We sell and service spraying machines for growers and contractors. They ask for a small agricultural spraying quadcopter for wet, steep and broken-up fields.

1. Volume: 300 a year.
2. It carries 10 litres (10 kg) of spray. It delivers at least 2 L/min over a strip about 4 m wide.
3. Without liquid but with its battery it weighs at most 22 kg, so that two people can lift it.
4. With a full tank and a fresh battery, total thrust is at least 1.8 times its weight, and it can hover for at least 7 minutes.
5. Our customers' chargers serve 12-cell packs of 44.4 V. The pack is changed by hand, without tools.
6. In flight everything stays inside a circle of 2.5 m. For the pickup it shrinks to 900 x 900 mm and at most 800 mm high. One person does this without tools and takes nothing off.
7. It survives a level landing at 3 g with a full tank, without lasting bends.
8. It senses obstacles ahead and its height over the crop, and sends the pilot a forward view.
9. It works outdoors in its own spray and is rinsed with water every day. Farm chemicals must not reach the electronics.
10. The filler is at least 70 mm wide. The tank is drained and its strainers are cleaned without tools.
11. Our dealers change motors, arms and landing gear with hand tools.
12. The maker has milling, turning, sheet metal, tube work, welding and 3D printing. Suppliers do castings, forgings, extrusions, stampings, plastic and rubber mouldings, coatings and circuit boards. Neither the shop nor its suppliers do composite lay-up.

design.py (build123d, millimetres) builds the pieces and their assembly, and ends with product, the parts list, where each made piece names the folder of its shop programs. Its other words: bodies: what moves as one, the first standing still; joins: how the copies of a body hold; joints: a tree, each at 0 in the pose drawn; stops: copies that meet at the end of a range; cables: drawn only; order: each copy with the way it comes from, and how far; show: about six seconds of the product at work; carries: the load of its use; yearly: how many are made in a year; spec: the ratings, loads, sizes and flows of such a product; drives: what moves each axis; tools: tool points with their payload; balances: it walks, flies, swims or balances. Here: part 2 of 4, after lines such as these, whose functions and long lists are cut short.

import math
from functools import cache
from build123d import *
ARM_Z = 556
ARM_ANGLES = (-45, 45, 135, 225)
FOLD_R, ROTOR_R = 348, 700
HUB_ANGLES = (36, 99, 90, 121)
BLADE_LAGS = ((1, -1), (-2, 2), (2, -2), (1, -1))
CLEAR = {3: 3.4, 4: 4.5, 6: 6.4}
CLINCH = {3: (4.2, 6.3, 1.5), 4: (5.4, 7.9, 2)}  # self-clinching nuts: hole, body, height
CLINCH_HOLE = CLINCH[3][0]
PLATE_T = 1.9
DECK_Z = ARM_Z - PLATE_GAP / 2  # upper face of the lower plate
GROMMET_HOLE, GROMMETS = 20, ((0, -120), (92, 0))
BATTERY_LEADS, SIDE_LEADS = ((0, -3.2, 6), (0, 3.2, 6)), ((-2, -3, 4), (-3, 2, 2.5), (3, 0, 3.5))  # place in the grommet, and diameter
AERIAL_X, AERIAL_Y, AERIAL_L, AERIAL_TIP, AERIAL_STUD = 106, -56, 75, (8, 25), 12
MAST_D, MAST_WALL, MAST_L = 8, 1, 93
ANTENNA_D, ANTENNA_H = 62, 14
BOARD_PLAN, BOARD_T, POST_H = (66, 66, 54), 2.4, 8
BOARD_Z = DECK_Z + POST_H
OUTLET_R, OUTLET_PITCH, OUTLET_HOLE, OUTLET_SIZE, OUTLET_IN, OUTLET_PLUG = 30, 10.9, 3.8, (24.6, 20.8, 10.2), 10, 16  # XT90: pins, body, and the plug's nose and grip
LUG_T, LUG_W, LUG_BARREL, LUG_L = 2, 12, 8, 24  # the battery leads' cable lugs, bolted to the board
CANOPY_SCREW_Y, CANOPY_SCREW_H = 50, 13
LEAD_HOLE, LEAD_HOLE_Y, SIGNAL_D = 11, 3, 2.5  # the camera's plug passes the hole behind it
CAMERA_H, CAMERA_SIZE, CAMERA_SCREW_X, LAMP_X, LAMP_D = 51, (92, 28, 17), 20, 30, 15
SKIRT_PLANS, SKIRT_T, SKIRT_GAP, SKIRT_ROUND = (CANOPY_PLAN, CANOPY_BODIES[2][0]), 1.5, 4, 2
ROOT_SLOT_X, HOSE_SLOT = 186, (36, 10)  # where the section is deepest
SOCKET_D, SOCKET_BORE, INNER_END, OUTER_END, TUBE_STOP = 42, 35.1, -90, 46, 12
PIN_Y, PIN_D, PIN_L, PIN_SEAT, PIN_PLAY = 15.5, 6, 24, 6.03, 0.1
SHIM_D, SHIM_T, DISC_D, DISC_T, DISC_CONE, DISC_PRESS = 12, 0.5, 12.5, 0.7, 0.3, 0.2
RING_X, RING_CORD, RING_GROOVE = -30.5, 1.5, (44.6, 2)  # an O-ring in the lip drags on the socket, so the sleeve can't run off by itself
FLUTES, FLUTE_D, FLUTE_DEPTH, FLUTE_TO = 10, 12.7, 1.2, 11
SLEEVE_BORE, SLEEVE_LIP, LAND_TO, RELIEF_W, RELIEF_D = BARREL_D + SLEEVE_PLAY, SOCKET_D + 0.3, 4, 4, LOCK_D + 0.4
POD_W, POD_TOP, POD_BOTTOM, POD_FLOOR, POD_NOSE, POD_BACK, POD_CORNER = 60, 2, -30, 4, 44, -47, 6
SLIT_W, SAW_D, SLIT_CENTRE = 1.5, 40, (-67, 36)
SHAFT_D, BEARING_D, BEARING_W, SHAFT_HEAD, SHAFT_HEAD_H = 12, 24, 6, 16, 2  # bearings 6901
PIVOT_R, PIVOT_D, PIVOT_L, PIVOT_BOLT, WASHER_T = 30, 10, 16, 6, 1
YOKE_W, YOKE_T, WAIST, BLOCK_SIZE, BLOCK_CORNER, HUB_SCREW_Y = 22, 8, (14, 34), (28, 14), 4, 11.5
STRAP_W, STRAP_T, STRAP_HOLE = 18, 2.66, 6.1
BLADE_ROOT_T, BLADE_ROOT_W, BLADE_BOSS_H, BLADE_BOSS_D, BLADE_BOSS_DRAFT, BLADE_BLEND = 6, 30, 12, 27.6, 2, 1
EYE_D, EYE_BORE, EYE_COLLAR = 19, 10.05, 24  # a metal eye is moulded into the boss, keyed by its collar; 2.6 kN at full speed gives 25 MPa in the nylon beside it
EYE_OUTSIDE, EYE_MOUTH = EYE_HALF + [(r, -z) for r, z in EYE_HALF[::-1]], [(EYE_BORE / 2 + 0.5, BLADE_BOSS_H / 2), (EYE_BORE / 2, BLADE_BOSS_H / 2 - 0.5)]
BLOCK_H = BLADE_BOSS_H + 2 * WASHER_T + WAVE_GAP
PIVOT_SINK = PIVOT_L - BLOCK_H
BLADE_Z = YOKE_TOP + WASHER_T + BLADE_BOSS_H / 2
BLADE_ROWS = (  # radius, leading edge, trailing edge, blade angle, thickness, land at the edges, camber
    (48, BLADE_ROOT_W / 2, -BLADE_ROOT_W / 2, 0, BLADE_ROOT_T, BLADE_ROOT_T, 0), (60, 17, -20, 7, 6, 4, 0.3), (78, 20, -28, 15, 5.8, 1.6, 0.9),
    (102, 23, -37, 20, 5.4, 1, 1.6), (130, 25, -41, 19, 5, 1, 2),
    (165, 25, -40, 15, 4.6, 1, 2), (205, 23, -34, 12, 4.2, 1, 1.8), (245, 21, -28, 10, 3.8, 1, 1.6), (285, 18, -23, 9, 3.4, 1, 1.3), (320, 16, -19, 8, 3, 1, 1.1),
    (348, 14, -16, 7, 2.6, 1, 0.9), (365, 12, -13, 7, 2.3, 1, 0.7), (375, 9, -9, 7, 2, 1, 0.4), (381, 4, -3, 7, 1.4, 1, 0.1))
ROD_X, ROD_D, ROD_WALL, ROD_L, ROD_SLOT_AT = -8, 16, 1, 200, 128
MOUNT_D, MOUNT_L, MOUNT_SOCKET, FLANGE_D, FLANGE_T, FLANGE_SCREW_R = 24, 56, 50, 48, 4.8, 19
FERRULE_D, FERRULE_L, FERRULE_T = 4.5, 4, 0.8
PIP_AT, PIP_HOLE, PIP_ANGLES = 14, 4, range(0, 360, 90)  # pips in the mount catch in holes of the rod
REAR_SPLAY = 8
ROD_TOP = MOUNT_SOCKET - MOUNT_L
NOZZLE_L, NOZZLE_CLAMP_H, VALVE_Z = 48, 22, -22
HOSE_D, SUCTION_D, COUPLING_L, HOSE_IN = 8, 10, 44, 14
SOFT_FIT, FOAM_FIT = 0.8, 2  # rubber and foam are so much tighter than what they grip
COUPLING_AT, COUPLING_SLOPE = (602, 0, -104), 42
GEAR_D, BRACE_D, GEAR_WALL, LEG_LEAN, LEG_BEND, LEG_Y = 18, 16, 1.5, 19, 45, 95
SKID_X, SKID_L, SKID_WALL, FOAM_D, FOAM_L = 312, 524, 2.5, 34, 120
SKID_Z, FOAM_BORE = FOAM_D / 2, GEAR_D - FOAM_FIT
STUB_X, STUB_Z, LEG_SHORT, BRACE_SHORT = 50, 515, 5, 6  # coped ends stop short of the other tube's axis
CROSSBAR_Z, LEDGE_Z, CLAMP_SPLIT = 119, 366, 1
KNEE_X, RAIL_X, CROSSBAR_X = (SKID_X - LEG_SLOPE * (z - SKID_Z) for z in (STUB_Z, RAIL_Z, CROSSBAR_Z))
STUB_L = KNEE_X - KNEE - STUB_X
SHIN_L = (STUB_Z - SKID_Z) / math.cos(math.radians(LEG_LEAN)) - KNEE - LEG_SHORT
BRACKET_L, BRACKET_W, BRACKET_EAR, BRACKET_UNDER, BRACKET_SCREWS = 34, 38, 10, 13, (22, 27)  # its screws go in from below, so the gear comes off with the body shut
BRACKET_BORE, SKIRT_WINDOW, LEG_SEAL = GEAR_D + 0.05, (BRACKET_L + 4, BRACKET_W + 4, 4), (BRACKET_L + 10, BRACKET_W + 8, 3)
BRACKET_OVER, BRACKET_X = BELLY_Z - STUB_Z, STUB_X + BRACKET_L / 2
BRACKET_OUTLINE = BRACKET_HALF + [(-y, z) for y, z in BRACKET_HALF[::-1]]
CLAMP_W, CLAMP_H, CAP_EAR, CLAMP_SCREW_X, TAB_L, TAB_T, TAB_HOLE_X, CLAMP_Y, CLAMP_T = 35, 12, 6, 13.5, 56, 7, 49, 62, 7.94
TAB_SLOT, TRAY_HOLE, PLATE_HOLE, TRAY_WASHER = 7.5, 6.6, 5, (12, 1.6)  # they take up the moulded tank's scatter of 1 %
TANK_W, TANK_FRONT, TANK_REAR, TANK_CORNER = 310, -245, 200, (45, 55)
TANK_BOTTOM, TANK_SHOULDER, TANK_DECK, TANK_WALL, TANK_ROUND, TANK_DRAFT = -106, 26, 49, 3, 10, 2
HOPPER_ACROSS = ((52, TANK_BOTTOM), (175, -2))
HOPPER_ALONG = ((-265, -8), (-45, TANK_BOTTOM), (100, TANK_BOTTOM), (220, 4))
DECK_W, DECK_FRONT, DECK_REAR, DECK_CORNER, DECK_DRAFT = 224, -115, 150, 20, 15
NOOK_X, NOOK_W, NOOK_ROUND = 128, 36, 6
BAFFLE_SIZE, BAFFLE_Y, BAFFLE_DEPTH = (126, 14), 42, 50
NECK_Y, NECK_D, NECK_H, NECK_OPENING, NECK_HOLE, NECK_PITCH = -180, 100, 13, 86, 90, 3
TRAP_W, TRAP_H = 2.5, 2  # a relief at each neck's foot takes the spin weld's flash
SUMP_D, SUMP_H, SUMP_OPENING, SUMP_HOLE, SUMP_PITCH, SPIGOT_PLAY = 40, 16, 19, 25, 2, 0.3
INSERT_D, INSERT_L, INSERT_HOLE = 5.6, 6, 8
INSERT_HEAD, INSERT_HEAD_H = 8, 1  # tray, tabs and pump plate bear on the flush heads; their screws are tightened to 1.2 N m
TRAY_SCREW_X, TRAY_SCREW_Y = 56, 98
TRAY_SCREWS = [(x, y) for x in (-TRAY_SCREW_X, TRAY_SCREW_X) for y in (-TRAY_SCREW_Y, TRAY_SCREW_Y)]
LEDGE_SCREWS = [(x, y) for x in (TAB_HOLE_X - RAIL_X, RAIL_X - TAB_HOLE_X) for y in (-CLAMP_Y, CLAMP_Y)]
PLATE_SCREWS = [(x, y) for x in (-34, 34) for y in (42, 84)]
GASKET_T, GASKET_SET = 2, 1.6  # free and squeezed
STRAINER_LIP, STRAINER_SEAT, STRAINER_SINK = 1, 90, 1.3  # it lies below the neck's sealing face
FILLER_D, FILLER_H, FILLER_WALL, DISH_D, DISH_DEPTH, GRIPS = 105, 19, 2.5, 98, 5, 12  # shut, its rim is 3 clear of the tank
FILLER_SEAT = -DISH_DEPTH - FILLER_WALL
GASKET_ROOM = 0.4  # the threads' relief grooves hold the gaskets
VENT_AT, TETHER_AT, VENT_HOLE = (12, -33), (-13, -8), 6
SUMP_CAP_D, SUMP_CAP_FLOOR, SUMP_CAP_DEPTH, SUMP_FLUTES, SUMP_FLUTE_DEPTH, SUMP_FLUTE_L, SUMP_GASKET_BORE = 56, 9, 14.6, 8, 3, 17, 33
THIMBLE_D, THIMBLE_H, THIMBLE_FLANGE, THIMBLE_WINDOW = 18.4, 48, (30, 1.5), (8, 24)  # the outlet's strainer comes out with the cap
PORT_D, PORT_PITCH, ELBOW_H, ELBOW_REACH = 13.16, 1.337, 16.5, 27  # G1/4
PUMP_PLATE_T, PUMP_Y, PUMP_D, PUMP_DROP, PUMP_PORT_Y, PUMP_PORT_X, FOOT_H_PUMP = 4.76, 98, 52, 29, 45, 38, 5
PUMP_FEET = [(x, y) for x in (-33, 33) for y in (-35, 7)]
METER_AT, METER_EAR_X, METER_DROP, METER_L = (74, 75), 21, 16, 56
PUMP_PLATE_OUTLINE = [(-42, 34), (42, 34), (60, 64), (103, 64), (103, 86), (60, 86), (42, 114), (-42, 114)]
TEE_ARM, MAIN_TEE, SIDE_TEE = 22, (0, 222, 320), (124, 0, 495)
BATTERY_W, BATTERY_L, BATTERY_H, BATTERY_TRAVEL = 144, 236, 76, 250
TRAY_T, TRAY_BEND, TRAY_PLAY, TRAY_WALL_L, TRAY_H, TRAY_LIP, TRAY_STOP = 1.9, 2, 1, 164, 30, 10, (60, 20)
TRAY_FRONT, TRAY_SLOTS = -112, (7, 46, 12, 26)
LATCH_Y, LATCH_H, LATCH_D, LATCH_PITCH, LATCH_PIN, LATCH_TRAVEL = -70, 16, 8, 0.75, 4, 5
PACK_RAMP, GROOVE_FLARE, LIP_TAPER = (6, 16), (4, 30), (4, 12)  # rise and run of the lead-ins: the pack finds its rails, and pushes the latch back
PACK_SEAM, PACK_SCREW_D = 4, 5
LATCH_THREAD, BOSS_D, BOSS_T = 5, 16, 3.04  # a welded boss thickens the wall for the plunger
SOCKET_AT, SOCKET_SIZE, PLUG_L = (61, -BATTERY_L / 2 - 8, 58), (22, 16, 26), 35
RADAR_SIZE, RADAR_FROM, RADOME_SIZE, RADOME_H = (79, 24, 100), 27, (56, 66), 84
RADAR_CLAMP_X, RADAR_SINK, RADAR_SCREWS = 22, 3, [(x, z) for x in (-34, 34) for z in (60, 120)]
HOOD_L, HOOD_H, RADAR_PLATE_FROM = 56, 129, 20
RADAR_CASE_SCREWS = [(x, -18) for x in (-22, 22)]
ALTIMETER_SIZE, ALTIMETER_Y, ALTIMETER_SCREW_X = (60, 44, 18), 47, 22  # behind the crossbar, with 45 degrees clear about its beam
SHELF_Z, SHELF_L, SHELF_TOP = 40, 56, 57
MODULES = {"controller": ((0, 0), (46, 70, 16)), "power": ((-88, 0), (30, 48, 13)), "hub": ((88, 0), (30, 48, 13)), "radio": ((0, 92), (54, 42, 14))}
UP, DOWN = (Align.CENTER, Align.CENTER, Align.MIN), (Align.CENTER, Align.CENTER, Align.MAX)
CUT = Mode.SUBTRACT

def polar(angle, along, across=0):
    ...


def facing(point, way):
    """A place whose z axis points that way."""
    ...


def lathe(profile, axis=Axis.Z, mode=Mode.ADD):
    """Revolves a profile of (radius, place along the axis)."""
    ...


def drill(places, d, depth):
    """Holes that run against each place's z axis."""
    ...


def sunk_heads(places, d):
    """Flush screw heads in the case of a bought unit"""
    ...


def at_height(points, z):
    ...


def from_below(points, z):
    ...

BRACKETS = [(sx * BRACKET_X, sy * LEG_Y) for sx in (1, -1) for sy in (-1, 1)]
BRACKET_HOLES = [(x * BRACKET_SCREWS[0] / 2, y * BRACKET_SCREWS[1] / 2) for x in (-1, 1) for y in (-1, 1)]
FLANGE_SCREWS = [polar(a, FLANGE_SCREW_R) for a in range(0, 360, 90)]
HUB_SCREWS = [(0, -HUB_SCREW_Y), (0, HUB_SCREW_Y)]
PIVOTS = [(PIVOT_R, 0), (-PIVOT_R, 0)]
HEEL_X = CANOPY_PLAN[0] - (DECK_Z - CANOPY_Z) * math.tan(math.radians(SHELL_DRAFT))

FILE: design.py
# Propellers

def hub_plan():
    """The yoke's foot: round ends at the pivots, widening to the ears of its two screws."""
    with BuildSketch() as plan:
        with BuildLine():
            for side in (1, -1):
                waist = (side * WAIST[0] / 2, WAIST[1] / 2)
                Polyline((side * PIVOT_R, YOKE_W / 2), waist, (0, waist[1]))
                Polyline((side * PIVOT_R, -YOKE_W / 2), (waist[0], -waist[1]), (0, -waist[1]))
                ThreePointArc((side * PIVOT_R, YOKE_W / 2), (side * (PIVOT_R + YOKE_W / 2 - 2), 0), (side * PIVOT_R, -YOKE_W / 2))
        make_face()
    return plan.sketch


def make_hub_yoke():
    with BuildPart() as yoke:
        extrude(hub_plan(), YOKE_T, dir=(0, 0, 1))
        with BuildSketch(Plane.XY.offset(YOKE_T)):
            RectangleRounded(*BLOCK_SIZE, BLOCK_CORNER)
        extrude(amount=BLOCK_H)
        drill(at_height(PIVOTS, YOKE_T), PIVOT_BOLT, YOKE_T)
        drill(at_height(PIVOTS, YOKE_T), PIVOT_D + 0.1, PIVOT_SINK)
        drill(at_height(HUB_SCREWS, YOKE_T), CLEAR[4], YOKE_T)
        drill(from_below([(0, 0)], 0), SHAFT_HEAD + 0.1, SHAFT_HEAD_H + 0.3)  # the shaft's head is its pilot
    return yoke.part


def make_hub_strap():
    with BuildPart() as strap:
        with BuildSketch():
            SlotCenterToCenter(2 * PIVOT_R, STRAP_W)
        extrude(amount=STRAP_T)
        drill(at_height(PIVOTS, STRAP_T), STRAP_HOLE, STRAP_T)
    return strap.part


def camber_line(row, hand, u):
    """The point at that share of a section's chord; hand 1 turns counter-clockwise, its leading edge toward +y."""
    r, lead, trail, angle, _, _, camber = row
    y = lead + u * (trail - lead)
    return Vector(r - PIVOT_R, hand * y, y * math.tan(math.radians(angle)) + 4 * camber * u * (1 - u))


def aerofoil(row, hand):
    (thick, land), sides = row[4:6], []
    for side, share in ((1, 0.75), (-1, 0.25)):
        points = [camber_line(row, hand, u) + (0, 0, side * (land / 2 + share * rise * (thick - land)))
                  for u, rise in ((0, 0), (0.05, 0.4), (0.15, 0.8), (0.32, 1), (0.55, 0.85), (0.8, 0.43), (1, 0))]
        sides.append(Edge.make_spline(points, parameters=[0, 0.06, 0.16, 0.33, 0.55, 0.8, 1]))
    upper, lower = sides
    return Face(Wire([upper, Edge.make_line(upper @ 1, lower @ 1), lower, Edge.make_line(lower @ 0, upper @ 0)]))


def blade(hand):
    with BuildPart() as wing:
        loft([aerofoil(row, hand) for row in BLADE_ROWS])
        with BuildSketch():
            Rectangle(BLADE_ROWS[0][0] - PIVOT_R, BLADE_ROOT_W, align=(Align.MIN, Align.CENTER))
            Circle(BLADE_ROOT_W / 2)
        extrude(amount=BLADE_ROOT_T / 2, both=True)
        boss = BLADE_BOSS_H / 2
        with BuildSketch(Plane.XY.offset(BLADE_ROOT_T / 2), -Plane.XY.offset(-BLADE_ROOT_T / 2)):
            Circle(BLADE_BOSS_D / 2)
        extrude(amount=boss - BLADE_ROOT_T / 2, taper=BLADE_BOSS_DRAFT)
        fillet(wing.edges(Select.LAST).filter_by(GeomType.CIRCLE).filter_by(lambda edge: abs(edge.radius - BLADE_BOSS_D / 2) < 0.01), BLADE_BLEND)
        lathe([(0, boss), *EYE_OUTSIDE, (0, -boss)], mode=CUT)
    return wing.part


def make_blade_eye():
    with BuildPart() as eye:
        lathe([(EYE_BORE / 2, -BLADE_BOSS_H / 2), *EYE_OUTSIDE[::-1], *EYE_MOUTH])
    return eye.part


def make_blade_cw():
    return blade(-1)


def make_blade_ccw():
    return blade(1)


# Drop rods and nozzles

def splayed(angle):
    """From a mount's flange to its rod, which leans out between two of the screws."""
    return Rot(0, 0, -45) * Rot(0, -angle, 0)


def rod_mount(angle):
    with BuildPart() as mount:
        with Locations(splayed(angle) * Pos(0, 0, -2)):
            Cylinder(MOUNT_D / 2, MOUNT_L - 2, align=DOWN)
        chamfer(mount.faces().sort_by(Axis.Z)[0].edges(), 1.5)
        Cylinder(FLANGE_D / 2, FLANGE_T, align=DOWN)
        drill([splayed(angle) * Pos(0, 0, ROD_TOP)], ROD_D - SOFT_FIT, MOUNT_SOCKET)
        with Locations(*[splayed(angle) * Rot(0, 0, 45 + a) * facing((ROD_D / 2, 0, ROD_TOP - PIP_AT), (-1, 0, 0)) for a in PIP_ANGLES]):
            Cone(PIP_HOLE / 2, 1, 1.2, align=UP)
        drill(at_height(FLANGE_SCREWS, 0), FERRULE_D, FLANGE_T)
    return mount.part


def make_front_rod_mount():
    return rod_mount(0)


def make_rear_rod_mount():
    return rod_mount(REAR_SPLAY)


PIP_HOLES = [Rot(0, 0, a) * facing((ROD_D / 2, 0, -PIP_AT), (1, 0, 0)) for a in PIP_ANGLES[:2]]


def make_drop_rod():
    with BuildPart() as rod:
        with BuildSketch():
            Circle(ROD_D / 2)
            Circle(ROD_D / 2 - ROD_WALL, mode=CUT)
        extrude(amount=-ROD_L)
        with BuildSketch(Plane.YZ), Locations((0, -ROD_SLOT_AT)):
            SlotOverall(*HOSE_SLOT, rotation=90)
        extrude(amount=-ROD_D, mode=CUT)
        drill(PIP_HOLES, PIP_HOLE, ROD_D)
    return rod.part


NOZZLE_SCREW = facing((-13, -4.5, NOZZLE_CLAMP_H - 7), (0, -1, 0))


def make_nozzle_body():
    """The rod's end lies on z = 0; the anti-drip valve points to +x."""
    with BuildPart() as body:
        lathe([(0, -NOZZLE_L), (12, -NOZZLE_L), (13, -NOZZLE_L + 2), (13, -8), (11, -4), (11, NOZZLE_CLAMP_H), (0, NOZZLE_CLAMP_H)])
        with BuildSketch(Plane.XZ), Locations((-12, NOZZLE_CLAMP_H - 7)):
            RectangleRounded(11, 12, 3)
        extrude(amount=4.5, both=True)
        with Locations(facing((0, 0, VALVE_Z), (1, 0, 0))):
            Cylinder(12, 14, align=UP)
        with Locations(facing((14, 0, VALVE_Z), (1, 0, 0))):
            Cylinder(17, 16, align=UP)
            with PolarLocations(16.5, 10):
                Cylinder(1.8, 16, align=UP)
        with Locations(facing((30, 0, VALVE_Z), (1, 0, 0))):
            Cone(14, 8, 9, align=UP)
            Cylinder(7, 17, align=UP)
        drill([(0, 0, NOZZLE_CLAMP_H)], ROD_D, NOZZLE_CLAMP_H)
        with Locations((-12, 0, 3)):
            Box(12, 1.2, NOZZLE_CLAMP_H, align=UP, mode=CUT)
        Cylinder(HOSE_D / 2 + 2.5, HOSE_IN + 2, align=UP)  # push-in socket, inside the rod
        drill([(0, 0, HOSE_IN + 2)], HOSE_D, HOSE_IN)
        drill([(0, 0, 2)], 3.5, NOZZLE_L + 2)
        drill(from_below([(0, 0)], -NOZZLE_L), 12, 6)
        drill([NOZZLE_SCREW], 3, 9)
        drill([NOZZLE_SCREW], CLEAR[3], 4.5)
    return body.part


def make_nozzle_tip():
    with BuildPart() as tip:
        lathe([(1.75, 6), (6, 6), (6, -4), (3.5, -6), (0.5, -6), (0.5, -4), (1.75, -2)])
        with Locations((0, 0, -6)):
            Box(14, 1, 2, mode=CUT)
    return tip.part


def make_nozzle_cap():
    with BuildPart() as cap:
        lathe([(6, 0), (15, 0), (15, -14), (12, -26), (9, -26), (9, -14), (6, -10)])
        with BuildSketch(Plane.XZ), Locations((-14, -11), (14, -11)):
            RectangleRounded(7, 18, 2)
        extrude(amount=2, both=True)
    return cap.part


def push_fit_port(place, length, d):
    """A push-in socket for a hose of diameter d, which ends length from that place."""
    with Locations(place):
        Cylinder(d / 2 + 2, length, align=UP)
    with Locations(place * Pos(0, 0, length - 16)):
        Cylinder(d / 2 + 3.2, 13, align=UP)


def make_hose_coupling():
    ways = [facing((0, 0, 0), (x, 0, 0)) for x in (1, -1)]
    with BuildPart() as coupling:
        for way in ways:
            push_fit_port(way, COUPLING_L / 2, HOSE_D)
        drill([way * Pos(0, 0, COUPLING_L / 2) for way in ways], HOSE_D, HOSE_IN)
        drill([ways[0] * Pos(0, 0, COUPLING_L / 2)], HOSE_D - 2, COUPLING_L)
    return coupling.part


def make_hose_tee():
    ways = [facing((0, 0, 0), way) for way in ((1, 0, 0), (-1, 0, 0), (0, 0, -1))]
    with BuildPart() as tee:
        Box(15, 15, 15)
        fillet(tee.edges(), 3)
        for way in ways:
            push_fit_port(way, TEE_ARM, HOSE_D)
        drill([way * Pos(0, 0, TEE_ARM) for way in ways], HOSE_D, HOSE_IN)
        drill([way * Pos(0, 0, TEE_ARM) for way in ways[:2]], 6, TEE_ARM)
        drill([ways[2] * Pos(0, 0, TEE_ARM)], 5, TEE_ARM)
    return tee.part


# Landing gear

def tube_section(plane, d, wall=GEAR_WALL):
    with BuildSketch(plane) as ring:
        Circle(d / 2)
        Circle(d / 2 - wall, mode=CUT)
    return ring.sketch


LEG_FOOT = (SKID_X - STUB_X, 0, SKID_Z - STUB_Z)


def make_leg():
    with BuildPart() as leg:
        with BuildLine(Plane.XZ) as path:
            Line((0, 0), (STUB_L, 0))
            knee = JernArc((STUB_L, 0), (1, 0), LEG_BEND, LEG_LEAN - 90)
            PolarLine(knee @ 1, SHIN_L, LEG_LEAN - 90)
        sweep(tube_section(Plane.YZ, GEAR_D), path.line)
        with Locations(facing(LEG_FOOT, (0, 1, 0))):
            Cylinder(GEAR_D / 2, 2 * GEAR_D, mode=CUT)  # coped to the skid
    return leg.part


def make_skid():
    with BuildPart() as skid:
        extrude(tube_section(Plane.YZ, GEAR_D, SKID_WALL), SKID_L / 2, both=True)
    return skid.part


def brace(half_span, lean):
    """A tube between two legs, coped to them."""
    with BuildPart() as bar:
        extrude(tube_section(Plane.YZ, BRACE_D), half_span - BRACE_SHORT, both=True)
        with Locations(*[Location((side * half_span, 0, 0), (0, -side * lean, 0)) for side in (1, -1)]):
            Cylinder(GEAR_D / 2, 3 * BRACE_D, mode=CUT)
    return bar.part


def make_rail():
    return brace(LEG_Y, 0)


def make_crossbar():
    return brace(CROSSBAR_X, LEG_LEAN)


def make_skid_sleeve():
    with BuildPart() as foam:
        lathe([(FOAM_BORE / 2, 0), (FOAM_D / 2 - 3, 0), (FOAM_D / 2, 4), (FOAM_D / 2, FOAM_L - 14), (FOAM_D / 2 - 4, FOAM_L), (FOAM_BORE / 2, FOAM_L)], Axis.X)
    return foam.part


def make_leg_bracket():
    """Two of the screws that hold it to the lower plate cross its slit, and pinch the leg."""
    with BuildPart() as bracket:
        with BuildSketch(Plane.YZ):
            Polygon(*BRACKET_OUTLINE, align=None)
            Circle(BRACKET_BORE / 2, mode=CUT)
            Rectangle(BRACKET_W, SLIT_W, align=(Align.MIN, Align.CENTER), mode=CUT)
        extrude(amount=BRACKET_L / 2, both=True)
        drill(at_height(BRACKET_HOLES, BRACKET_OVER), CLEAR[4], BRACKET_OVER + BRACKET_EAR)
    return bracket.part


def make_tube_clamp():
    """The tube's axis is z; the tab points to -x and bears toward +y."""
    top = -CLAMP_SPLIT / 2
    with BuildPart() as clamp:
        with BuildSketch():
            Polygon((CLAMP_W / 2, top), (-TAB_L, top), (-TAB_L, top - TAB_T), (-TAB_L + 14, top - TAB_T), (-CLAMP_W / 2, -CLAMP_H), (CLAMP_W / 2, -CLAMP_H), align=None)
            Circle(BRACE_D / 2, mode=CUT)
        extrude(amount=CLAMP_T / 2, both=True)
        drill([facing((x, top, 0), (0, 1, 0)) for x in (-CLAMP_SCREW_X, CLAMP_SCREW_X)], 3, CLAMP_H)
        with BuildSketch(Plane.XZ), Locations((-TAB_HOLE_X, 0)):
            SlotOverall(TAB_SLOT, CLEAR[4])
        extrude(amount=CLAMP_H, mode=CUT)
    return clamp.part


def make_clamp_cap():
    with BuildPart() as cap:
        with BuildSketch():
            Circle(CLAMP_H)
            Rectangle(CLAMP_W, 2 * CAP_EAR)
            Circle(BRACE_D / 2, mode=CUT)
            split(bisect_by=Plane.XZ.offset(-CLAMP_SPLIT / 2), keep=Keep.BOTTOM)
        extrude(amount=CLAMP_T / 2, both=True)
        drill([facing((x, CAP_EAR, 0), (0, 1, 0)) for x in (-CLAMP_SCREW_X, CLAMP_SCREW_X)], CLEAR[3], CAP_EAR)
    return cap.part


# Tank

def dent(length, width, depth, wall):
    """A drafted recess with its floor on z = 0 and its mouth below, grown by the wall."""
    flare = 2 * depth * math.tan(math.radians(TANK_DRAFT)) + 2 * wall
    with BuildPart(mode=Mode.PRIVATE) as plug:
        with BuildSketch(Plane.XY.offset(-depth)):
            Rectangle(length + flare, width + flare)
        extrude(amount=depth + wall, taper=TANK_DRAFT)
        fillet(plug.edges().filter_by(lambda e: e.center().Z > 1 - depth), NOOK_ROUND + wall)
    return plug.part


INSERTS = [Pos(x, y, TANK_DECK) for x, y in TRAY_SCREWS] + from_below(LEDGE_SCREWS, 0) + from_below(PLATE_SCREWS, TANK_BOTTOM)

@cache
def tank_form(wall):
    """The tank's outside at wall 0, else the room inside that wall."""
    r, w, (cx, cy), high = TANK_ROUND, TANK_W / 2, TANK_CORNER, 2 * TANK_DECK
    with BuildPart() as tank:
        with BuildSketch(Plane((0, 0, TANK_SHOULDER - r), x_dir=(-1, 0, 0), z_dir=(0, 0, -1))):
            half = [(w - cx, TANK_FRONT), (w, TANK_FRONT + cy), (w, TANK_REAR - cy), (w - cx, TANK_REAR)]
            Polygon(*half, *[(-x, y) for x, y in half[::-1]], align=None)
            offset(amount=-r, kind=Kind.INTERSECTION)
        extrude(amount=TANK_SHOULDER - TANK_BOTTOM - 2 * r, taper=TANK_DRAFT)
        across = [(-x, z) for x, z in HOPPER_ACROSS[::-1]] + list(HOPPER_ACROSS)
        for plane, hopper in ((Plane.XZ, across), (Plane.YZ, HOPPER_ALONG)):
            with BuildSketch(plane):
                Polygon(*hopper, (hopper[-1][0], high), (hopper[0][0], high), align=None)
                offset(amount=-r, kind=Kind.INTERSECTION)
            extrude(amount=TANK_W, both=True, mode=Mode.INTERSECT)
        offset(amount=r - wall)
        with Locations(*[Rot(0, 0, a) * Pos(NOOK_X + NOOK_W, y) for a in (0, 180) for y in (-CLAMP_Y, CLAMP_Y)]):
            add(dent(2 * NOOK_W, NOOK_W, -TANK_BOTTOM, wall), mode=CUT)
        fillet(tank.edges(Select.NEW), NOOK_ROUND - wall)
        with BuildPart():  # the battery's deck
            with BuildSketch(Plane.XY.offset(TANK_SHOULDER - 14)) as plan:
                with Locations((0, DECK_FRONT)):
                    Rectangle(DECK_W, DECK_REAR - DECK_FRONT, align=(Align.CENTER, Align.MIN))
                chamfer(plan.vertices(), DECK_CORNER)
            extrude(amount=TANK_DECK - TANK_SHOULDER + 14 - r, taper=DECK_DRAFT)
            offset(amount=r - wall)
        with Locations(*from_below([(0, -BAFFLE_Y), (0, BAFFLE_Y)], TANK_DECK - BAFFLE_DEPTH)):
            add(dent(*BAFFLE_SIZE, BAFFLE_DEPTH + r, wall), mode=CUT)
        fillet(tank.edges(Select.NEW), NOOK_ROUND - wall)
        with BuildPart(mode=Mode.PRIVATE) as pin:
            Cylinder(INSERT_D / 2 + wall, INSERT_HOLE + wall, align=DOWN)
            if wall:
                fillet(pin.edges().group_by(Axis.Z)[0], wall)
            else:
                Cylinder(INSERT_HEAD / 2, INSERT_HEAD_H, align=DOWN)
        with Locations(*INSERTS):
            add(pin.part, mode=CUT)
    return tank.part


def make_tank():
    with BuildPart() as tank:
        add(tank_form(0))
        add(tank_form(TANK_WALL), mode=CUT)
        drill([(0, NECK_Y, TANK_SHOULDER)], NECK_HOLE, TANK_WALL + 1)
        drill(from_below([(0, 0)], TANK_BOTTOM), SUMP_HOLE, TANK_WALL + 1)
    return tank.part


def neck_outside(d, height, pitch, hole):
    """A threaded neck that stands on the tank's wall at z = 0, its spigot in the hole."""
    r, chamfer, spigot = d / 2, 0.7 * pitch, (hole - SPIGOT_PLAY) / 2
    return [(r - chamfer, height), (r, height - chamfer), (r, TRAP_H), (r - TRAP_W, TRAP_H), (r - TRAP_W, 0), (spigot, 0), (spigot, 0.5 - TANK_WALL), (spigot - 0.5, -TANK_WALL)]


NECK_SEAT = [(STRAINER_SEAT / 2, NECK_H), (STRAINER_SEAT / 2, NECK_H - STRAINER_SINK), (NECK_OPENING / 2, NECK_H - STRAINER_SINK)]


def make_filler_neck():
    with BuildPart() as neck:
        lathe([*NECK_SEAT[::-1], *neck_outside(NECK_D, NECK_H, NECK_PITCH, NECK_HOLE), (NECK_OPENING / 2, -TANK_WALL)])
    return neck.part


def make_sump_neck():
    with BuildPart() as neck:
        lathe([(SUMP_OPENING / 2, SUMP_H), *neck_outside(SUMP_D, SUMP_H, SUMP_PITCH, SUMP_HOLE), (SUMP_OPENING / 2, -TANK_WALL)])
    return neck.part


def make_filler_cap(bore=None):
    """A dished screw cap; its top lies on z = 0. With a bore, as it is moulded, before its thread is cut."""
    r, dish, groove, relief = FILLER_D / 2, DISH_D / 2, (NECK_D + GASKET_ROOM) / 2, FILLER_SEAT - RELIEF_W
    socket = [(bore / 2, -FILLER_H), (bore / 2 - 0.15, FILLER_SEAT)] if bore else [(NECK_D / 2, -FILLER_H), (NECK_D / 2, relief), (groove, relief), (groove, FILLER_SEAT)]
    with BuildPart() as cap:
        lathe([(0, -DISH_DEPTH), (dish - 0.7, -DISH_DEPTH), (dish, 0.7 - DISH_DEPTH), (dish + 0.4, 0), (r - 1.3, 0), (r - 0.3, -1), (r, -FILLER_H), *socket, (0, FILLER_SEAT)])
        with BuildSketch(Plane.XY.offset(-FILLER_H)), PolarLocations(r, GRIPS):
            Rectangle(2.4, 11)
        extrude(amount=FILLER_H - 2, taper=1.5)
        with Locations((*TETHER_AT, -DISH_DEPTH)):
            Cylinder(2, 3, align=UP)
        drill([(*VENT_AT, -DISH_DEPTH)], VENT_HOLE, FILLER_WALL)
    return cap.part


def make_vent_plug():
    """A breather with its tether; the dish's floor lies on z = 0."""
    run = Vector(*VENT_AT) - Vector(*TETHER_AT)
    with BuildPart() as plug:
        with BuildSketch():
            with Locations(TETHER_AT):
                Circle(8)
            with Locations(Vector(*TETHER_AT) + run / 2):
                Rectangle(run.length, 3, rotation=math.degrees(math.atan2(run.Y, run.X)))
            with Locations(TETHER_AT):
                Circle(2, mode=CUT)
        extrude(amount=1.6)
        with Locations((*VENT_AT, 0)):
            Cone(9, 7.5, 4, align=UP)
            Cylinder(4, 5.5, align=UP)
            Cylinder(VENT_HOLE / 2 + 0.2, FILLER_WALL, align=DOWN)
        with Locations((*VENT_AT, -FILLER_WALL)):
            Cone(VENT_HOLE / 2 - 0.8, VENT_HOLE / 2 + 0.7, 3.5, align=DOWN)  # barb
        drill([(*VENT_AT, 7)], 1.5, 14)
    return plug.part


def make_strainer():
    r, lip = NECK_OPENING / 2 - 0.4, STRAINER_SEAT / 2 - 0.3
    with BuildPart() as basket:
        lathe([(r - 1, STRAINER_LIP), (lip, STRAINER_LIP), (lip, 0), (r, 0), (r - 1, -16), (r - 10, -44), (0, -44), (0, -43), (r - 10.8, -43), (r - 2, -16)])
        with BuildSketch(Plane.XY.offset(-44)), GridLocations(9, 9, 5, 5):
            Rectangle(6, 6)  # mesh
        extrude(amount=1, mode=CUT)
    return basket.part


def make_sump_strainer():
    """A thimble whose flange lies on the sump cap's floor; its windows begin at the tank's."""
    r, (flange, thick), (wide, high) = THIMBLE_D / 2, THIMBLE_FLANGE, THIMBLE_WINDOW
    with BuildPart() as thimble:
        lathe([(r - 1.2, 0), (flange / 2, 0), (flange / 2, thick), (r, thick), (r, THIMBLE_H - 1), (r - 1, THIMBLE_H), (0, THIMBLE_H), (0, THIMBLE_H - 1.2), (r - 1.2, THIMBLE_H - 1.2)])
        with BuildSketch(Plane.XY.offset(GASKET_SET + SUMP_H + TANK_WALL)), PolarLocations(r, 4):
            Rectangle(r, wide)  # mesh
        extrude(amount=high, mode=CUT)
    return thimble.part


def gasket(outside, bore):
    with BuildPart() as ring:
        with BuildSketch():
            Circle(outside / 2)
            Circle(bore / 2, mode=CUT)
        extrude(amount=GASKET_T)
    return ring.part


def make_filler_gasket():
    return gasket(NECK_D + GASKET_ROOM + SOFT_FIT, NECK_OPENING - 2)


def make_sump_gasket():
    return gasket(SUMP_D + GASKET_ROOM, SUMP_GASKET_BORE)


SUMP_CAP_H = SUMP_CAP_FLOOR + SUMP_CAP_DEPTH
SUMP_CAP_OUTSIDE = [(SUMP_CAP_D / 2 - 2, 0), (SUMP_CAP_D / 2, 2), (SUMP_CAP_D / 2, SUMP_CAP_H - 0.5), (SUMP_CAP_D / 2 - 0.5, SUMP_CAP_H)]
SUMP_FLUTE_CENTRES = [polar(360 * k / SUMP_FLUTES, (SUMP_CAP_D + FLUTE_D) / 2 - SUMP_FLUTE_DEPTH) for k in range(SUMP_FLUTES)]


def make_sump_cap():
    relief, groove = SUMP_CAP_FLOOR + RELIEF_W, (SUMP_D + GASKET_ROOM) / 2
    with BuildPart() as cap:
        lathe([(PORT_D / 2, 0), *SUMP_CAP_OUTSIDE, (SUMP_D / 2, SUMP_CAP_H), (SUMP_D / 2, relief), (groove, relief), (groove, SUMP_CAP_FLOOR), (PORT_D / 2, SUMP_CAP_FLOOR)])
        drill(from_below(SUMP_FLUTE_CENTRES, 0), FLUTE_D, SUMP_FLUTE_L)
    return cap.part


def make_sump_elbow():
    with BuildPart() as elbow:
        with BuildSketch():
            RegularPolygon(8, 6, major_radius=False)
        extrude(amount=5.5)
        Cylinder(PORT_D / 2, 7, align=DOWN)
        with Locations((0, 0, 5.5)):
            Cylinder(9, ELBOW_H + 3.5, align=UP)
        chamfer(elbow.edges().group_by(Axis.Z)[-1], 2)
        push_fit_port(facing((0, 0, ELBOW_H), (1, 0, 0)), ELBOW_REACH, SUCTION_D)
        drill([facing((ELBOW_REACH, 0, ELBOW_H), (1, 0, 0))], SUCTION_D, 21)
        drill([facing((ELBOW_REACH, 0, ELBOW_H), (1, 0, 0))], 6, ELBOW_REACH)
        drill(from_below([(0, 0)], -7), 7, ELBOW_H + 11)
    return elbow.part


PUMP_HOLES = [(x, y + PUMP_Y) for x, y in PUMP_FEET]
METER_HOLES = [(METER_AT[0] + x, METER_AT[1]) for x in (-METER_EAR_X, METER_EAR_X)]


def make_pump_plate():
    with BuildPart() as plate:
        with BuildSketch() as plan:
            Polygon(*PUMP_PLATE_OUTLINE, align=None)
            fillet(plan.vertices(), 5)
            with Locations((0, sum(y for _, y in PUMP_PLATE_OUTLINE[:1] + PUMP_PLATE_OUTLINE[-1:]) / 2)):
                RectangleRounded(48, 58, 8, mode=CUT)
        extrude(amount=PUMP_PLATE_T)
        drill(at_height(PLATE_SCREWS, PUMP_PLATE_T), PLATE_HOLE, PUMP_PLATE_T)
        drill(at_height(PUMP_HOLES, PUMP_PLATE_T), 4, PUMP_PLATE_T)
        drill(at_height(METER_HOLES, PUMP_PLATE_T), 3, PUMP_PLATE_T)
    return plate.part


def pump_axis(y):
    return facing((0, y, -PUMP_DROP), (0, 1, 0))


def make_pump():
    """It hangs from its feet on z = 0: motor toward -y, crankcase and valve head behind."""
    with BuildPart() as pump:
        with BuildSketch():
            with Locations((0, -14)):
                Rectangle(30, 54)
            with Locations(*{(0, y) for _, y in PUMP_FEET}):
                RectangleRounded(2 * PUMP_PORT_X, 12, 4)
        extrude(amount=-FOOT_H_PUMP)
        with Locations(pump_axis(-60)):
            Cylinder(PUMP_D / 2, 54, align=UP)
        with BuildSketch(Plane(pump_axis(-6))):
            RectangleRounded(PUMP_D - 2, PUMP_D - 2, 6)
        extrude(amount=69)
        for side, d in ((1, SUCTION_D), (-1, HOSE_D)):
            port = facing((0, PUMP_PORT_Y, -PUMP_DROP), (side, 0, 0))
            push_fit_port(port, PUMP_PORT_X, d)
            drill([port * Pos(0, 0, PUMP_PORT_X)], d, HOSE_IN)
            drill([port * Pos(0, 0, PUMP_PORT_X)], d - 3, PUMP_PORT_X)
        drill([pump_axis(-22)], 46, 34)
        drill([pump_axis(30)], 8.1, 52)
        drill([pump_axis(22)], 30, 16)
        drill([pump_axis(-56)], 3, 4)  # breather
        drill(at_height(PUMP_FEET, 0), CLEAR[4], FOOT_H_PUMP)
    return pump.part


def make_pump_rotor():
    with BuildPart() as rotor:
        with Locations(pump_axis(-54)):
            Cylinder(22, 30, align=UP)
            Cylinder(4, 83, align=UP)
        with Locations(pump_axis(9) * Pos(1.5, 0, 0)):
            Cylinder(11, 10, align=UP)  # eccentric
    return rotor.part


def make_flow_meter():
    with BuildPart() as meter:
        with BuildSketch():
            SlotCenterToCenter(2 * METER_EAR_X, 10)
        extrude(amount=-FOOT_H_PUMP)
        Cylinder(16, METER_DROP + 9, align=DOWN)
        ports = [facing((0, 0, -METER_DROP), (0, side, 0)) for side in (1, -1)]
        for port in ports:
            push_fit_port(port, METER_L / 2, SUCTION_D)
        drill([port * Pos(0, 0, METER_L / 2) for port in ports], SUCTION_D, HOSE_IN)
        drill([ports[0] * Pos(0, 0, METER_L / 2)], SUCTION_D - 3, METER_L)
        drill([(x, 0, 0) for x in (-METER_EAR_X, METER_EAR_X)], CLEAR[3], FOOT_H_PUMP)
    return meter.part


# Battery

TRAY_X = BATTERY_W / 2 + TRAY_PLAY  # inside of the walls


def tray_floor():
    """The part that stays flat, with reliefs beside the walls and the stop."""
    edge, rear = TRAY_X - TRAY_BEND, BATTERY_L / 2 - TRAY_BEND - 2
    count, long, wide, step = TRAY_SLOTS
    with BuildSketch() as floor:
        with Locations((0, TRAY_FRONT)):
            Rectangle(2 * edge, rear - TRAY_FRONT, align=(Align.CENTER, Align.MIN))
        with Locations((0, rear)):
            Rectangle(TRAY_STOP[0], 2, align=(Align.CENTER, Align.MIN))
        with GridLocations(long + 18, step, 2, count):
            SlotOverall(long, wide, mode=CUT)
        with Locations(*TRAY_SCREWS):
            Circle(TRAY_HOLE / 2, mode=CUT)
    return floor.sketch


def folded_section(plane, line):
    """A strip of the tray's sheet along a middle line, with its bends."""
    with BuildSketch(plane) as strip:
        with BuildLine():
            FilletPolyline(*line, radius=TRAY_BEND + TRAY_T / 2)
        trace(line_width=TRAY_T)
    return strip.sketch


def lip_tapers(edge, way):
    """The corners that come off the front ends of the lips, whose edges lie at x = +-edge and face that way."""
    front, (rise, run) = -TRAY_WALL_L / 2, LIP_TAPER
    with BuildSketch() as corners:
        Polygon(*[(edge, front), (edge, front + run), (edge - way * rise, front)][::way], align=None)
        mirror(about=Plane.YZ)
    return corners.sketch


LATCH_AT = facing((TRAY_X + TRAY_T, LATCH_Y, LATCH_H), (1, 0, 0))


def make_battery_tray():
    m = TRAY_T / 2
    with BuildPart() as tray:
        extrude(tray_floor(), TRAY_T)
        for side in (1, -1):
            line = [(TRAY_X - TRAY_BEND - 1, m), (TRAY_X + m, m), (TRAY_X + m, TRAY_H - m), (TRAY_X + TRAY_T - TRAY_LIP, TRAY_H - m)]
            extrude(folded_section(Plane.XZ, [(side * x, z) for x, z in line]), TRAY_WALL_L / 2, both=True)
        rear = BATTERY_L / 2 + m
        extrude(folded_section(Plane.YZ, [(rear - 5, m), (rear, m), (rear, TRAY_STOP[1])]), TRAY_STOP[0] / 2, both=True)
        extrude(Plane.XY.offset(TRAY_H) * lip_tapers(TRAY_X + TRAY_T - TRAY_LIP, -1), TRAY_T, dir=(0, 0, -1), mode=CUT)
        drill([LATCH_AT], LATCH_D, TRAY_T)
    return tray.part


def make_latch_boss():
    with BuildPart() as boss:
        with BuildSketch():
            Circle(BOSS_D / 2)
            Circle(LATCH_D / 2, mode=CUT)
        extrude(amount=BOSS_T)
    return boss.part


def make_latch_body():
    with BuildPart() as body:
        with BuildSketch():
            RegularPolygon(5, 6, major_radius=False)
        extrude(amount=10)
        Cylinder(LATCH_D / 2, LATCH_THREAD, align=DOWN)
        Cylinder(LATCH_PIN / 2 + 0.05, 30, mode=CUT)
    return body.part


def make_latch_pin():
    tip, r = -LATCH_THREAD - LATCH_TRAVEL, LATCH_PIN / 2
    with BuildPart() as pin:
        lathe([(0, tip), (r - 1, tip), (r, tip + 0.6), (r, 10), (6, 10), (10.5, 15), (10.5, 18), (8, 20), (0, 20)])
    return pin.part


def make_battery():
    front, rear, w = -BATTERY_L / 2, BATTERY_L / 2, BATTERY_W / 2
    groove, half, (flare, run) = TRAY_H - 1.5 * TRAY_T, (TRAY_T + 1) / 2, GROOVE_FLARE
    with BuildPart() as pack:
        with BuildSketch(Plane.XZ):
            RectangleRounded(BATTERY_W, BATTERY_H, 3, align=(Align.CENTER, Align.MIN))
        extrude(amount=BATTERY_L / 2, both=True)
        chamfer(pack.faces().sort_by(Axis.Y)[0].edges(), 1)
        chamfer(pack.faces().sort_by(Axis.Y)[-1].edges(), 2.2)
        with BuildSketch():  # ramps that push the latch back
            Polygon((w - PACK_RAMP[0], rear), (w, rear - PACK_RAMP[1]), (w, rear), align=None)
            mirror(about=Plane.YZ)
        extrude(amount=BATTERY_H, dir=(0, 0, 1), mode=CUT)
        with BuildSketch(*[Plane.YZ.offset(side * w) for side in (1, -1)]), Locations((0, groove)):  # flared grooves for the tray's lips
            lower = [(-TRAY_WALL_L / 2 - 6, -half), (rear - run, -half), (rear, -half - flare)]
            Polygon(*lower, *[(y, -z) for y, z in lower[::-1]], align=None)
        extrude(amount=TRAY_LIP - 2, both=True, mode=CUT)
        with Locations(*[(side * TRAY_SCREW_X, 10, 0) for side in (1, -1)]):
            Box(TRAY_WASHER[0] + 6, BATTERY_L, 9, mode=CUT)  # grooves for the tray's screws
        with BuildSketch(Plane.XY.offset(BATTERY_H)), Locations((0, front + 23)):
            RectangleRounded(100, 22, 3)
        extrude(amount=-5, mode=CUT)  # finger recess
        with BuildSketch(Plane.XZ.offset(-front - PACK_SEAM)), Locations((0, BATTERY_H / 2)):  # seam of the front cover
            Rectangle(BATTERY_W + 2, BATTERY_H + 2)
            RectangleRounded(BATTERY_W - 1, BATTERY_H - 1, 2.5, mode=CUT)
        extrude(amount=0.6, mode=CUT)
        sunk_heads([*[Pos(side * (w - 7), front + 20, BATTERY_H) for side in (1, -1)], *[facing((side * w, front + 10, z), (side, 0, 0)) for side in (1, -1) for z in (14, 46)]], PACK_SCREW_D)
        drill([facing((w, LATCH_Y, LATCH_H - TRAY_T), (1, 0, 0))], LATCH_PIN + 1, LATCH_TRAVEL + 1)
    return pack.part


def make_battery_handle():
    """A strap between two blocks, on the pack's face at y = 0."""
    with BuildPart() as handle:
        with Locations((-58, -3, 0), (58, -3, 0)):
            Box(20, 6, 18)
        with BuildSketch():
            with BuildLine():
                ThreePointArc((-50, -2), (0, -22), (50, -2))
                Line((50, -2), (50, -5.5))
                ThreePointArc((50, -5.5), (0, -25), (-50, -5.5))
                Line((-50, -5.5), (-50, -2))
            make_face()
        extrude(amount=10, both=True)
        sunk_heads([facing((x, -6, 0), (0, -1, 0)) for x in (-60, 60)], PACK_SCREW_D)
    return handle.part


def make_battery_gauge():
    with BuildPart() as panel:
        with BuildSketch(Plane.XZ):
            RectangleRounded(62, 16, 4)
        extrude(amount=1)
        with BuildSketch(Plane.XZ.offset(1)):
            with Locations((-19, 0)):
                Circle(4.5)  # button
            with Locations((10, 0)), GridLocations(9, 0, 4, 1):
                Rectangle(4, 4)  # charge lamps
        extrude(amount=0.6)
    return panel.part


def make_battery_socket():
    with BuildPart() as socket:
        Box(*SOCKET_SIZE)
        chamfer(socket.edges().filter_by(Axis.X).group_by(Axis.Y)[0], 3)
        with BuildSketch(Plane.YZ.offset(SOCKET_SIZE[0] / 2)):
            Polygon((-5, -10), (5, -10), (5, 10), (-2, 10), (-5, 7), align=None)  # keyed
        extrude(amount=-10, mode=CUT)
    return socket.part


def make_battery_plug():
    with BuildPart() as plug:
        with BuildSketch(Plane.YZ):
            RectangleRounded(SOCKET_SIZE[1] - 1, SOCKET_SIZE[2] - 2, 4)
        extrude(amount=PLUG_L)
        fillet(plug.faces().sort_by(Axis.X)[-1].edges(), 3)
        with BuildSketch(Plane.YZ):
            Polygon((-5, -10), (5, -10), (5, 10), (-2, 10), (-5, 7), align=None)
        extrude(amount=-9.5)
    return plug.part


def outlet_nose(less):
    """The keyed section of an XT90, at the socket's mouth."""
    length, w, h = OUTLET_SIZE[0], OUTLET_SIZE[1] / 2 - 1 - less, OUTLET_SIZE[2] / 2 - 1 - less
    with BuildSketch(Plane.YZ.offset(length)) as nose:
        with Locations((0, OUTLET_SIZE[2] / 2)):
            Polygon((-w, -h), (w - 2.4, -h), (w, 2.4 - h), (w, h - 2.4), (w - 2.4, h), (-w, h), align=None)
    return nose.sketch


def make_motor_socket():
    """XT90, lying on the board, its mouth toward +x."""
    with BuildPart() as socket:
        with Locations((-2.5, 0, 0)):
            Box(OUTLET_SIZE[0] + 2.5, *OUTLET_SIZE[1:], align=(Align.MIN, Align.CENTER, Align.MIN))
        extrude(outlet_nose(0), OUTLET_IN, dir=(-1, 0, 0), mode=CUT)
        with GridLocations(0, OUTLET_PITCH, 1, 2):
            Cylinder(OUTLET_HOLE / 2 - 0.1, BOARD_T + 1, align=DOWN)
    return socket.part


def make_motor_plug():
    with BuildPart() as plug:
        with Locations((OUTLET_SIZE[0], 0, 0.1)):
            Box(OUTLET_PLUG, OUTLET_SIZE[1], OUTLET_SIZE[2] - 0.2, align=(Align.MIN, Align.CENTER, Align.MIN))
        extrude(outlet_nose(-0.02), OUTLET_IN - 0.5, dir=(-1, 0, 0))
    return plug.part


def make_battery_lug():
    """Its palm lies on z = 0, its barrel points to -y."""
    barrel = facing((0, -LUG_L, LUG_BARREL / 2), (0, -1, 0))
    with BuildPart() as lug:
        with BuildSketch(), Locations((0, -LUG_W / 4)):
            SlotCenterToCenter(LUG_W / 2, LUG_W, rotation=90)
        extrude(amount=LUG_T)
        with Locations(barrel):
            Cylinder(LUG_BARREL / 2 - 0.1, LUG_L - 9, align=DOWN)
        drill([barrel], BATTERY_LEADS[0][2], LUG_L / 2)
        drill([(0, 0, LUG_T)], CLEAR[6], LUG_T)
    return lug.part


# Sensors and avionics

def make_radar_bracket():
    """It stands before the clamps' tabs, its back on y = 0, and reaches rearward as a drip hood."""
    m = TRAY_T / 2
    with BuildPart() as bracket:
        extrude(folded_section(Plane.YZ, [(-m, RADAR_PLATE_FROM), (-m, HOOD_H - m), (HOOD_L, HOOD_H - m)]), RADAR_SIZE[0] / 2, both=True)
        drill([facing((x, 0, TAB_HOLE_X), (0, 1, 0)) for x in (-RADAR_CLAMP_X, RADAR_CLAMP_X)], CLEAR[4], TRAY_T)
        drill([facing((x, 0, z), (0, 1, 0)) for x, z in RADAR_SCREWS], CLINCH_HOLE, TRAY_T)
    return bracket.part


def make_radar_shelf():
    """It stands behind the clamps' tabs, its face on y = 0; the terrain radar hangs under it."""
    m = TRAY_T / 2
    with BuildPart() as shelf:
        extrude(folded_section(Plane.YZ, [(m, SHELF_TOP), (m, SHELF_Z - m), (SHELF_L, SHELF_Z - m)]), ALTIMETER_SIZE[0] / 2, both=True)
        drill([facing((x, TRAY_T, TAB_HOLE_X), (0, 1, 0)) for x in (-RADAR_CLAMP_X, RADAR_CLAMP_X)], CLEAR[4], TRAY_T)
        drill([(x, ALTIMETER_Y, SHELF_Z) for x in (-ALTIMETER_SCREW_X, ALTIMETER_SCREW_X)], CLEAR[3], TRAY_T)
    return shelf.part


def make_obstacle_radar():
    w, d, h = RADAR_SIZE
    with BuildPart() as radar:
        with BuildSketch(Plane.XZ), Locations((0, RADAR_FROM + h / 2)):
            RectangleRounded(w, h, 3)
        extrude(amount=d)
        holes = [facing((x, -d, z), (0, -1, 0)) for x, z in RADAR_SCREWS]
        drill(holes, CLEAR[3], d)
        drill(holes, 6.2, RADAR_SINK)
        drill([facing((x, 0, TAB_HOLE_X), (0, 1, 0)) for x in (-RADAR_CLAMP_X, RADAR_CLAMP_X)], 4, 11)
        drill(at_height(RADAR_CASE_SCREWS, RADAR_FROM + h), 3, 8)
    return radar.part


def make_radome():
    with BuildPart() as face:
        with BuildSketch(Plane.XZ):
            RectangleRounded(*RADOME_SIZE, 4)
        extrude(amount=3)
        chamfer(face.faces().sort_by(Axis.Y)[0].edges(), 1)
    return face.part


def make_terrain_radar():
    with BuildPart() as radar:
        with BuildSketch():
            RectangleRounded(*ALTIMETER_SIZE[:2], 5)
        extrude(amount=-ALTIMETER_SIZE[2])
        fillet(radar.edges().group_by(Axis.Z)[0], 2)
        drill([(x, 0, 0) for x in (-ALTIMETER_SCREW_X, ALTIMETER_SCREW_X)], 3, 8)
    return radar.part


def make_camera():
    """It looks along +z, between its two lamps."""
    w, h, d = CAMERA_SIZE
    with BuildPart() as camera:
        with BuildSketch():
            RectangleRounded(w, h, 11)
        extrude(amount=d)
        fillet(camera.edges().group_by(Axis.Z)[-1], 2)
        with BuildSketch(), Locations((0, h / 2 - 2)):
            SlotOverall(40, 9)
        extrude(amount=d - 3)
        drill([(x, 0, d) for x in (-LAMP_X, LAMP_X)], LAMP_D, 3)
        drill([(0, 0, d)], 15, 1.5)
        with Locations((0, 0, d - 1.5)):
            Cone(5.5, 4.5, 2.5, align=UP)  # lens
        drill(from_below([(-CAMERA_SCREW_X, 0), (CAMERA_SCREW_X, 0)], 0), 3, 8)
    return camera.part


def make_camera_gasket():
    with BuildPart() as pad:
        with BuildSketch():
            RectangleRounded(CAMERA_SIZE[0] - 2, CAMERA_SIZE[1] - 2, 10)
            SlotCenterToCenter(2 * LEAD_HOLE_Y, LEAD_HOLE + 1, rotation=90, mode=CUT)
            with GridLocations(2 * CAMERA_SCREW_X, 0, 2, 1):
                Circle(CLEAR[3] / 2, mode=CUT)
        extrude(amount=GASKET_T)
    return pad.part


def make_lamp_lens():
    with BuildPart() as lens:
        Cylinder(LAMP_D / 2, 4, align=UP)
        fillet(lens.edges().group_by(Axis.Z)[-1], 0.9)
    return lens.part


def make_antenna():
    """The mast's top lies on z = 0."""
    with BuildPart() as puck:
        with Locations((0, 0, -5)):
            Cylinder(ANTENNA_D / 2, ANTENNA_H, align=UP)
        fillet(puck.edges().group_by(Axis.Z)[-1], 7)
        fillet(puck.edges().group_by(Axis.Z)[0], 3)
        with Locations((0, 0, -5)):
            Cylinder(6, 6, align=DOWN)
        drill(from_below([(0, 0)], -11), MAST_D + 0.1, 11)
    return puck.part


def make_aerial():
    """A radiator on a stalk; its bulkhead stud rises from z = 0."""
    (d, long), stalk = AERIAL_TIP, 1.75
    with BuildPart() as aerial:
        lathe([(0, -AERIAL_L), (d / 2 - 1, -AERIAL_L), (d / 2, 1 - AERIAL_L), (d / 2, long - 3 - AERIAL_L), (stalk, long - AERIAL_L), (stalk, -12), (3, -5), (3, AERIAL_STUD), (0, AERIAL_STUD)])
        with BuildSketch():
            RegularPolygon(5, 6, major_radius=False)
        extrude(amount=-5)
    return aerial.part


def module(name, ports):
    """A cased module with keyed plugs in its ends."""
    w, l, h = MODULES[name][1]
    with BuildPart() as case:
        with BuildSketch():
            RectangleRounded(w, l, 4)
        extrude(amount=h)
        chamfer(case.edges().group_by(Axis.Z)[-1], 1)
        with Locations(*[(x, side * l / 2, h / 2) for x, side in ports]):
            Box(8, 8, 5)
        if name == "radio":  # aerial sockets and fan well
            with Locations(facing((0, 0, h / 2), (1, 0, 0))):
                Cylinder(3.2, w + 16)
            drill([(0, 0, h)], 28, 3)
            with Locations((0, 0, h - 3)):
                Cylinder(5, 2.5, align=UP)
                with PolarLocations(8.5, 7):
                    Box(9, 1, 2.5, align=UP)
    return case.part


def make_flight_controller():
    return module("controller", [(-13, 1), (0, 1), (13, 1), (0, -1), (13, -1)])


def make_power_module():
    return module("power", [(x, side) for x in (-6, 6) for side in (1, -1)])


def make_can_hub():
    return module("hub", [(x, side) for x in (-6, 6) for side in (1, -1)])


def make_radio():
    return module("radio", [(x, -1) for x in (-13, 0, 13)])


# Standard parts

def make_cap_screw(d, length):
    head, key = {3: (5.5, 2.5), 4: (7, 3)}[d]
    with BuildPart() as screw:
        lathe([(0, -length), (d / 2 - 0.4, -length), (d / 2, 0.4 - length), (d / 2, 0), (head / 2, 0), (head / 2, 0.9 * d), (0.45 * head, d), (0, d)])
        with BuildSketch(Plane.XY.offset(d)):
            RegularPolygon(key / 2, 6, major_radius=False)
        extrude(amount=-0.55 * d, mode=CUT)
    return screw.part


def make_button_screw(d, length):
    high, (head, key) = 0.55 * d, {3: (5.7, 2), 4: (7.6, 2.5), 5: (9.5, 3), 6: (10.5, 4)}[d]
    with BuildPart() as screw:
        with BuildSketch(Plane.XZ):
            with BuildLine():
                Polyline((0.42 * d, high), (0, high), (0, -length), (d / 2 - 0.4, -length), (d / 2, 0.4 - length), (d / 2, 0), (head / 2, 0), (head / 2, 0.15 * high))
                RadiusArc((head / 2, 0.15 * high), (0.42 * d, high), -d)
            make_face()
        revolve(axis=Axis.Z)
        with BuildSketch(Plane.XY.offset(high)):
            RegularPolygon(key / 2, 6, major_radius=False)
        extrude(amount=-0.6 * high, mode=CUT)
    return screw.part


def make_ring(bore, outside, high):
    with BuildPart() as ring:
        lathe([(bore / 2, 0), (outside / 2, 0), (outside / 2, high), (bore / 2, high)])
    return ring.part


def make_clinch_nut(d):
    hole, body, high = CLINCH[d]
    with BuildPart() as nut:
        lathe([(d / 2, high), (body / 2, high), (body / 2, 0), (hole / 2, 0), (hole / 2, -0.9), (d / 2, -0.9)])
    return nut.part


def make_nut(high, collar=0):
    """M6; a lock nut has a collar."""
    with BuildPart() as nut:
        with BuildSketch():
            RegularPolygon(5, 6, major_radius=False)
        extrude(amount=high)
        if collar:
            with Locations((0, 0, high)):
                Cone(4.7, 4, collar, align=UP)
        drill([(0, 0, high + collar)], 6, high + collar)
    return nut.part


def make_wave_washer(bore, outside, high, thick):
    """Three waves, at their working height."""
    wave = (high - thick) / 2
    rims = [Edge.make_spline([(*polar(a, d / 2), wave + wave * math.cos(math.radians(3 * a))) for a in range(0, 360, 10)], periodic=True) for d in (bore, outside)]
    with BuildPart() as washer:
        extrude(Face.make_surface_from_curves(*rims), thick, dir=(0, 0, 1))
    return washer.part


def make_disc_spring():
    """Unloaded, its inner edge on z = 0."""
    bore = PIN_D + 0.2
    with BuildPart() as disc:
        lathe([(bore / 2, 0), (DISC_D / 2, DISC_CONE), (DISC_D / 2, DISC_CONE + DISC_T), (bore / 2, DISC_T)])
    return disc.part


def make_lock_ring():
    """O-ring, as it is stretched between socket and groove."""
    with BuildPart() as ring:
        Torus((SOCKET_D + RING_GROOVE[0]) / 4, RING_CORD / 2)
    return ring.part


def make_ferrule():
    """Its end lies on z = 0; its flange squeezes a rod mount's."""
    with BuildPart() as ferrule:
        lathe([(1.6, 0), (FERRULE_D / 2, 0), (FERRULE_D / 2, FERRULE_L), (4, FERRULE_L), (4, FERRULE_L + FERRULE_T), (1.6, FERRULE_L + FERRULE_T)])
    return ferrule.part


def make_insert():
    with BuildPart() as insert:
        lathe([(2, 0), (2, -INSERT_L), (INSERT_D / 2, -INSERT_L), (INSERT_D / 2, -INSERT_HEAD_H), (INSERT_HEAD / 2, -INSERT_HEAD_H), (INSERT_HEAD / 2, 0)])
    return insert.part


def make_fold_pin():
    with BuildPart() as pin:
        Cylinder(PIN_D / 2, PIN_L, align=UP)
        chamfer(pin.edges().filter_by(GeomType.CIRCLE), 0.5)
    return pin.part


def make_board_post():
    with BuildPart() as post:
        with BuildSketch():
            RegularPolygon(2.75, 6, major_radius=False)
            Circle(1.5, mode=CUT)
        extrude(amount=POST_H)
    return post.part


def make_lead_bush(hole, length):
    """Its flange lies on z = 0."""
    r = hole / 2
    with BuildPart() as bush:
        lathe([(r - 0.8, 1), (r + 1, 1), (r + 1, 0), (r - 0.05, 0), (r - 0.05, 1 - length), (r - 0.3, -length), (r - 0.8, -length)])
    return bush.part


def make_grommet(leads):
    """Its membrane is pierced by the leads, and its foot seals on the skirt."""
    foot = -PLATE_T - SKIRT_GAP - 0.9
    with BuildPart() as grommet:
        lathe([(0, -0.5), (7.5, -0.5), (7.5, 2), (11.7, 2), (12.5, 1.2), (12.5, 0), (GROMMET_HOLE / 2, 0), (GROMMET_HOLE / 2, -2), (12.5, -2), (11, foot), (7.5, foot), (7.5, -1.5), (0, -1.5)])
        for x, y, d in leads:
            drill([(x, y, 0)], d, 2)
    return grommet.part


def make_slot_liner(d, wall):
    """Edge strip round a hose's slot in the underside of a tube that runs along x."""
    with BuildPart() as liner:
        with BuildSketch():
            SlotOverall(*(size - 0.1 for size in HOSE_SLOT))
            SlotOverall(*(size - 1.5 for size in HOSE_SLOT), mode=CUT)
        extrude(amount=-d)
        with BuildSketch(Plane.YZ):
            Circle(d / 2 + 0.6)
            Circle(d / 2 - wall - 0.6, mode=CUT)
        extrude(amount=HOSE_SLOT[0], both=True, mode=Mode.INTERSECT)
    return liner.part


def make_cable_tie(length, width):
    """Drawn tight round a bundle of that size; too large to pass the grommet, it takes the pull off the board."""
    with BuildPart() as tie:
        with BuildSketch():
            RectangleRounded(width + 2.4, length + 2.4, width / 2 + 1.1)
            with Locations((0, length / 2)):
                Rectangle(6, 6, align=(Align.CENTER, Align.MIN))
            RectangleRounded(width, length, width / 2 - 0.1, mode=CUT)
        extrude(amount=3.6)
    return tie.part


# Places

FOUR = range(4)
ARMS = [Pos(0, 0, ARM_Z) * Rot(0, 0, a) for a in ARM_ANGLES]

FOLDS = [arm * Pos(FOLD_R, 0, 0) for arm in ARMS]
PODS = [arm * Pos(ROTOR_R, 0, 0) for arm in ARMS]
HUBS = [pod * Rot(0, 0, hub - a) for pod, hub, a in zip(PODS, HUB_ANGLES, ARM_ANGLES)]
BLADES = [[hub * Rot(0, 0, 180 * j) * Pos(PIVOT_R, 0, BLADE_Z) * Rot(0, 0, lags[j]) for j in (0, 1)] for hub, lags in zip(HUBS, BLADE_LAGS)]
FRONT, REAR = (0, 3), (1, 2)
MOUNTS = [pod * Pos(ROD_X, 0, POD_BOTTOM) * Rot(0, 0, turn) for pod, turn in zip(PODS, (90, 0, 90, 0))]
HANGS = [mount * splayed(REAR_SPLAY if k in REAR else 0) for k, mount in enumerate(MOUNTS)]  # x points away from the centre plane
RODS = [hang * Pos(0, 0, ROD_TOP) * Rot(0, 0, turn) for hang, turn in zip(HANGS, (-45, 45, -45, 45))]  # the slot faces along the arm
NOZZLES = [hang * Pos(0, 0, ROD_TOP - ROD_L) * Rot(0, 0, 180) for hang in HANGS]
COUPLINGS = [arm * Pos(*COUPLING_AT) * Rot(0, COUPLING_SLOPE, 0) for arm in ARMS]
OUTLETS = [Pos(0, 0, BOARD_Z + BOARD_T) * Rot(0, 0, a) * Pos(OUTLET_R, 0, 0) for a in ARM_ANGLES]
SIDES = [Rot(0, 0, 0), Rot(0, 0, 180)]
HEELS = [side * Pos(HEEL_X, y, DECK_Z) for side in SIDES for y in (-CANOPY_SCREW_Y, CANOPY_SCREW_Y)]
BRACKET_PLACES = [Pos(x, y, STUB_Z) * Rot(0, 0, 180 * (y > 0)) for x, y in BRACKETS]  # the slits face each other
CROSSBAR = Pos(0, -LEG_Y, CROSSBAR_Z)
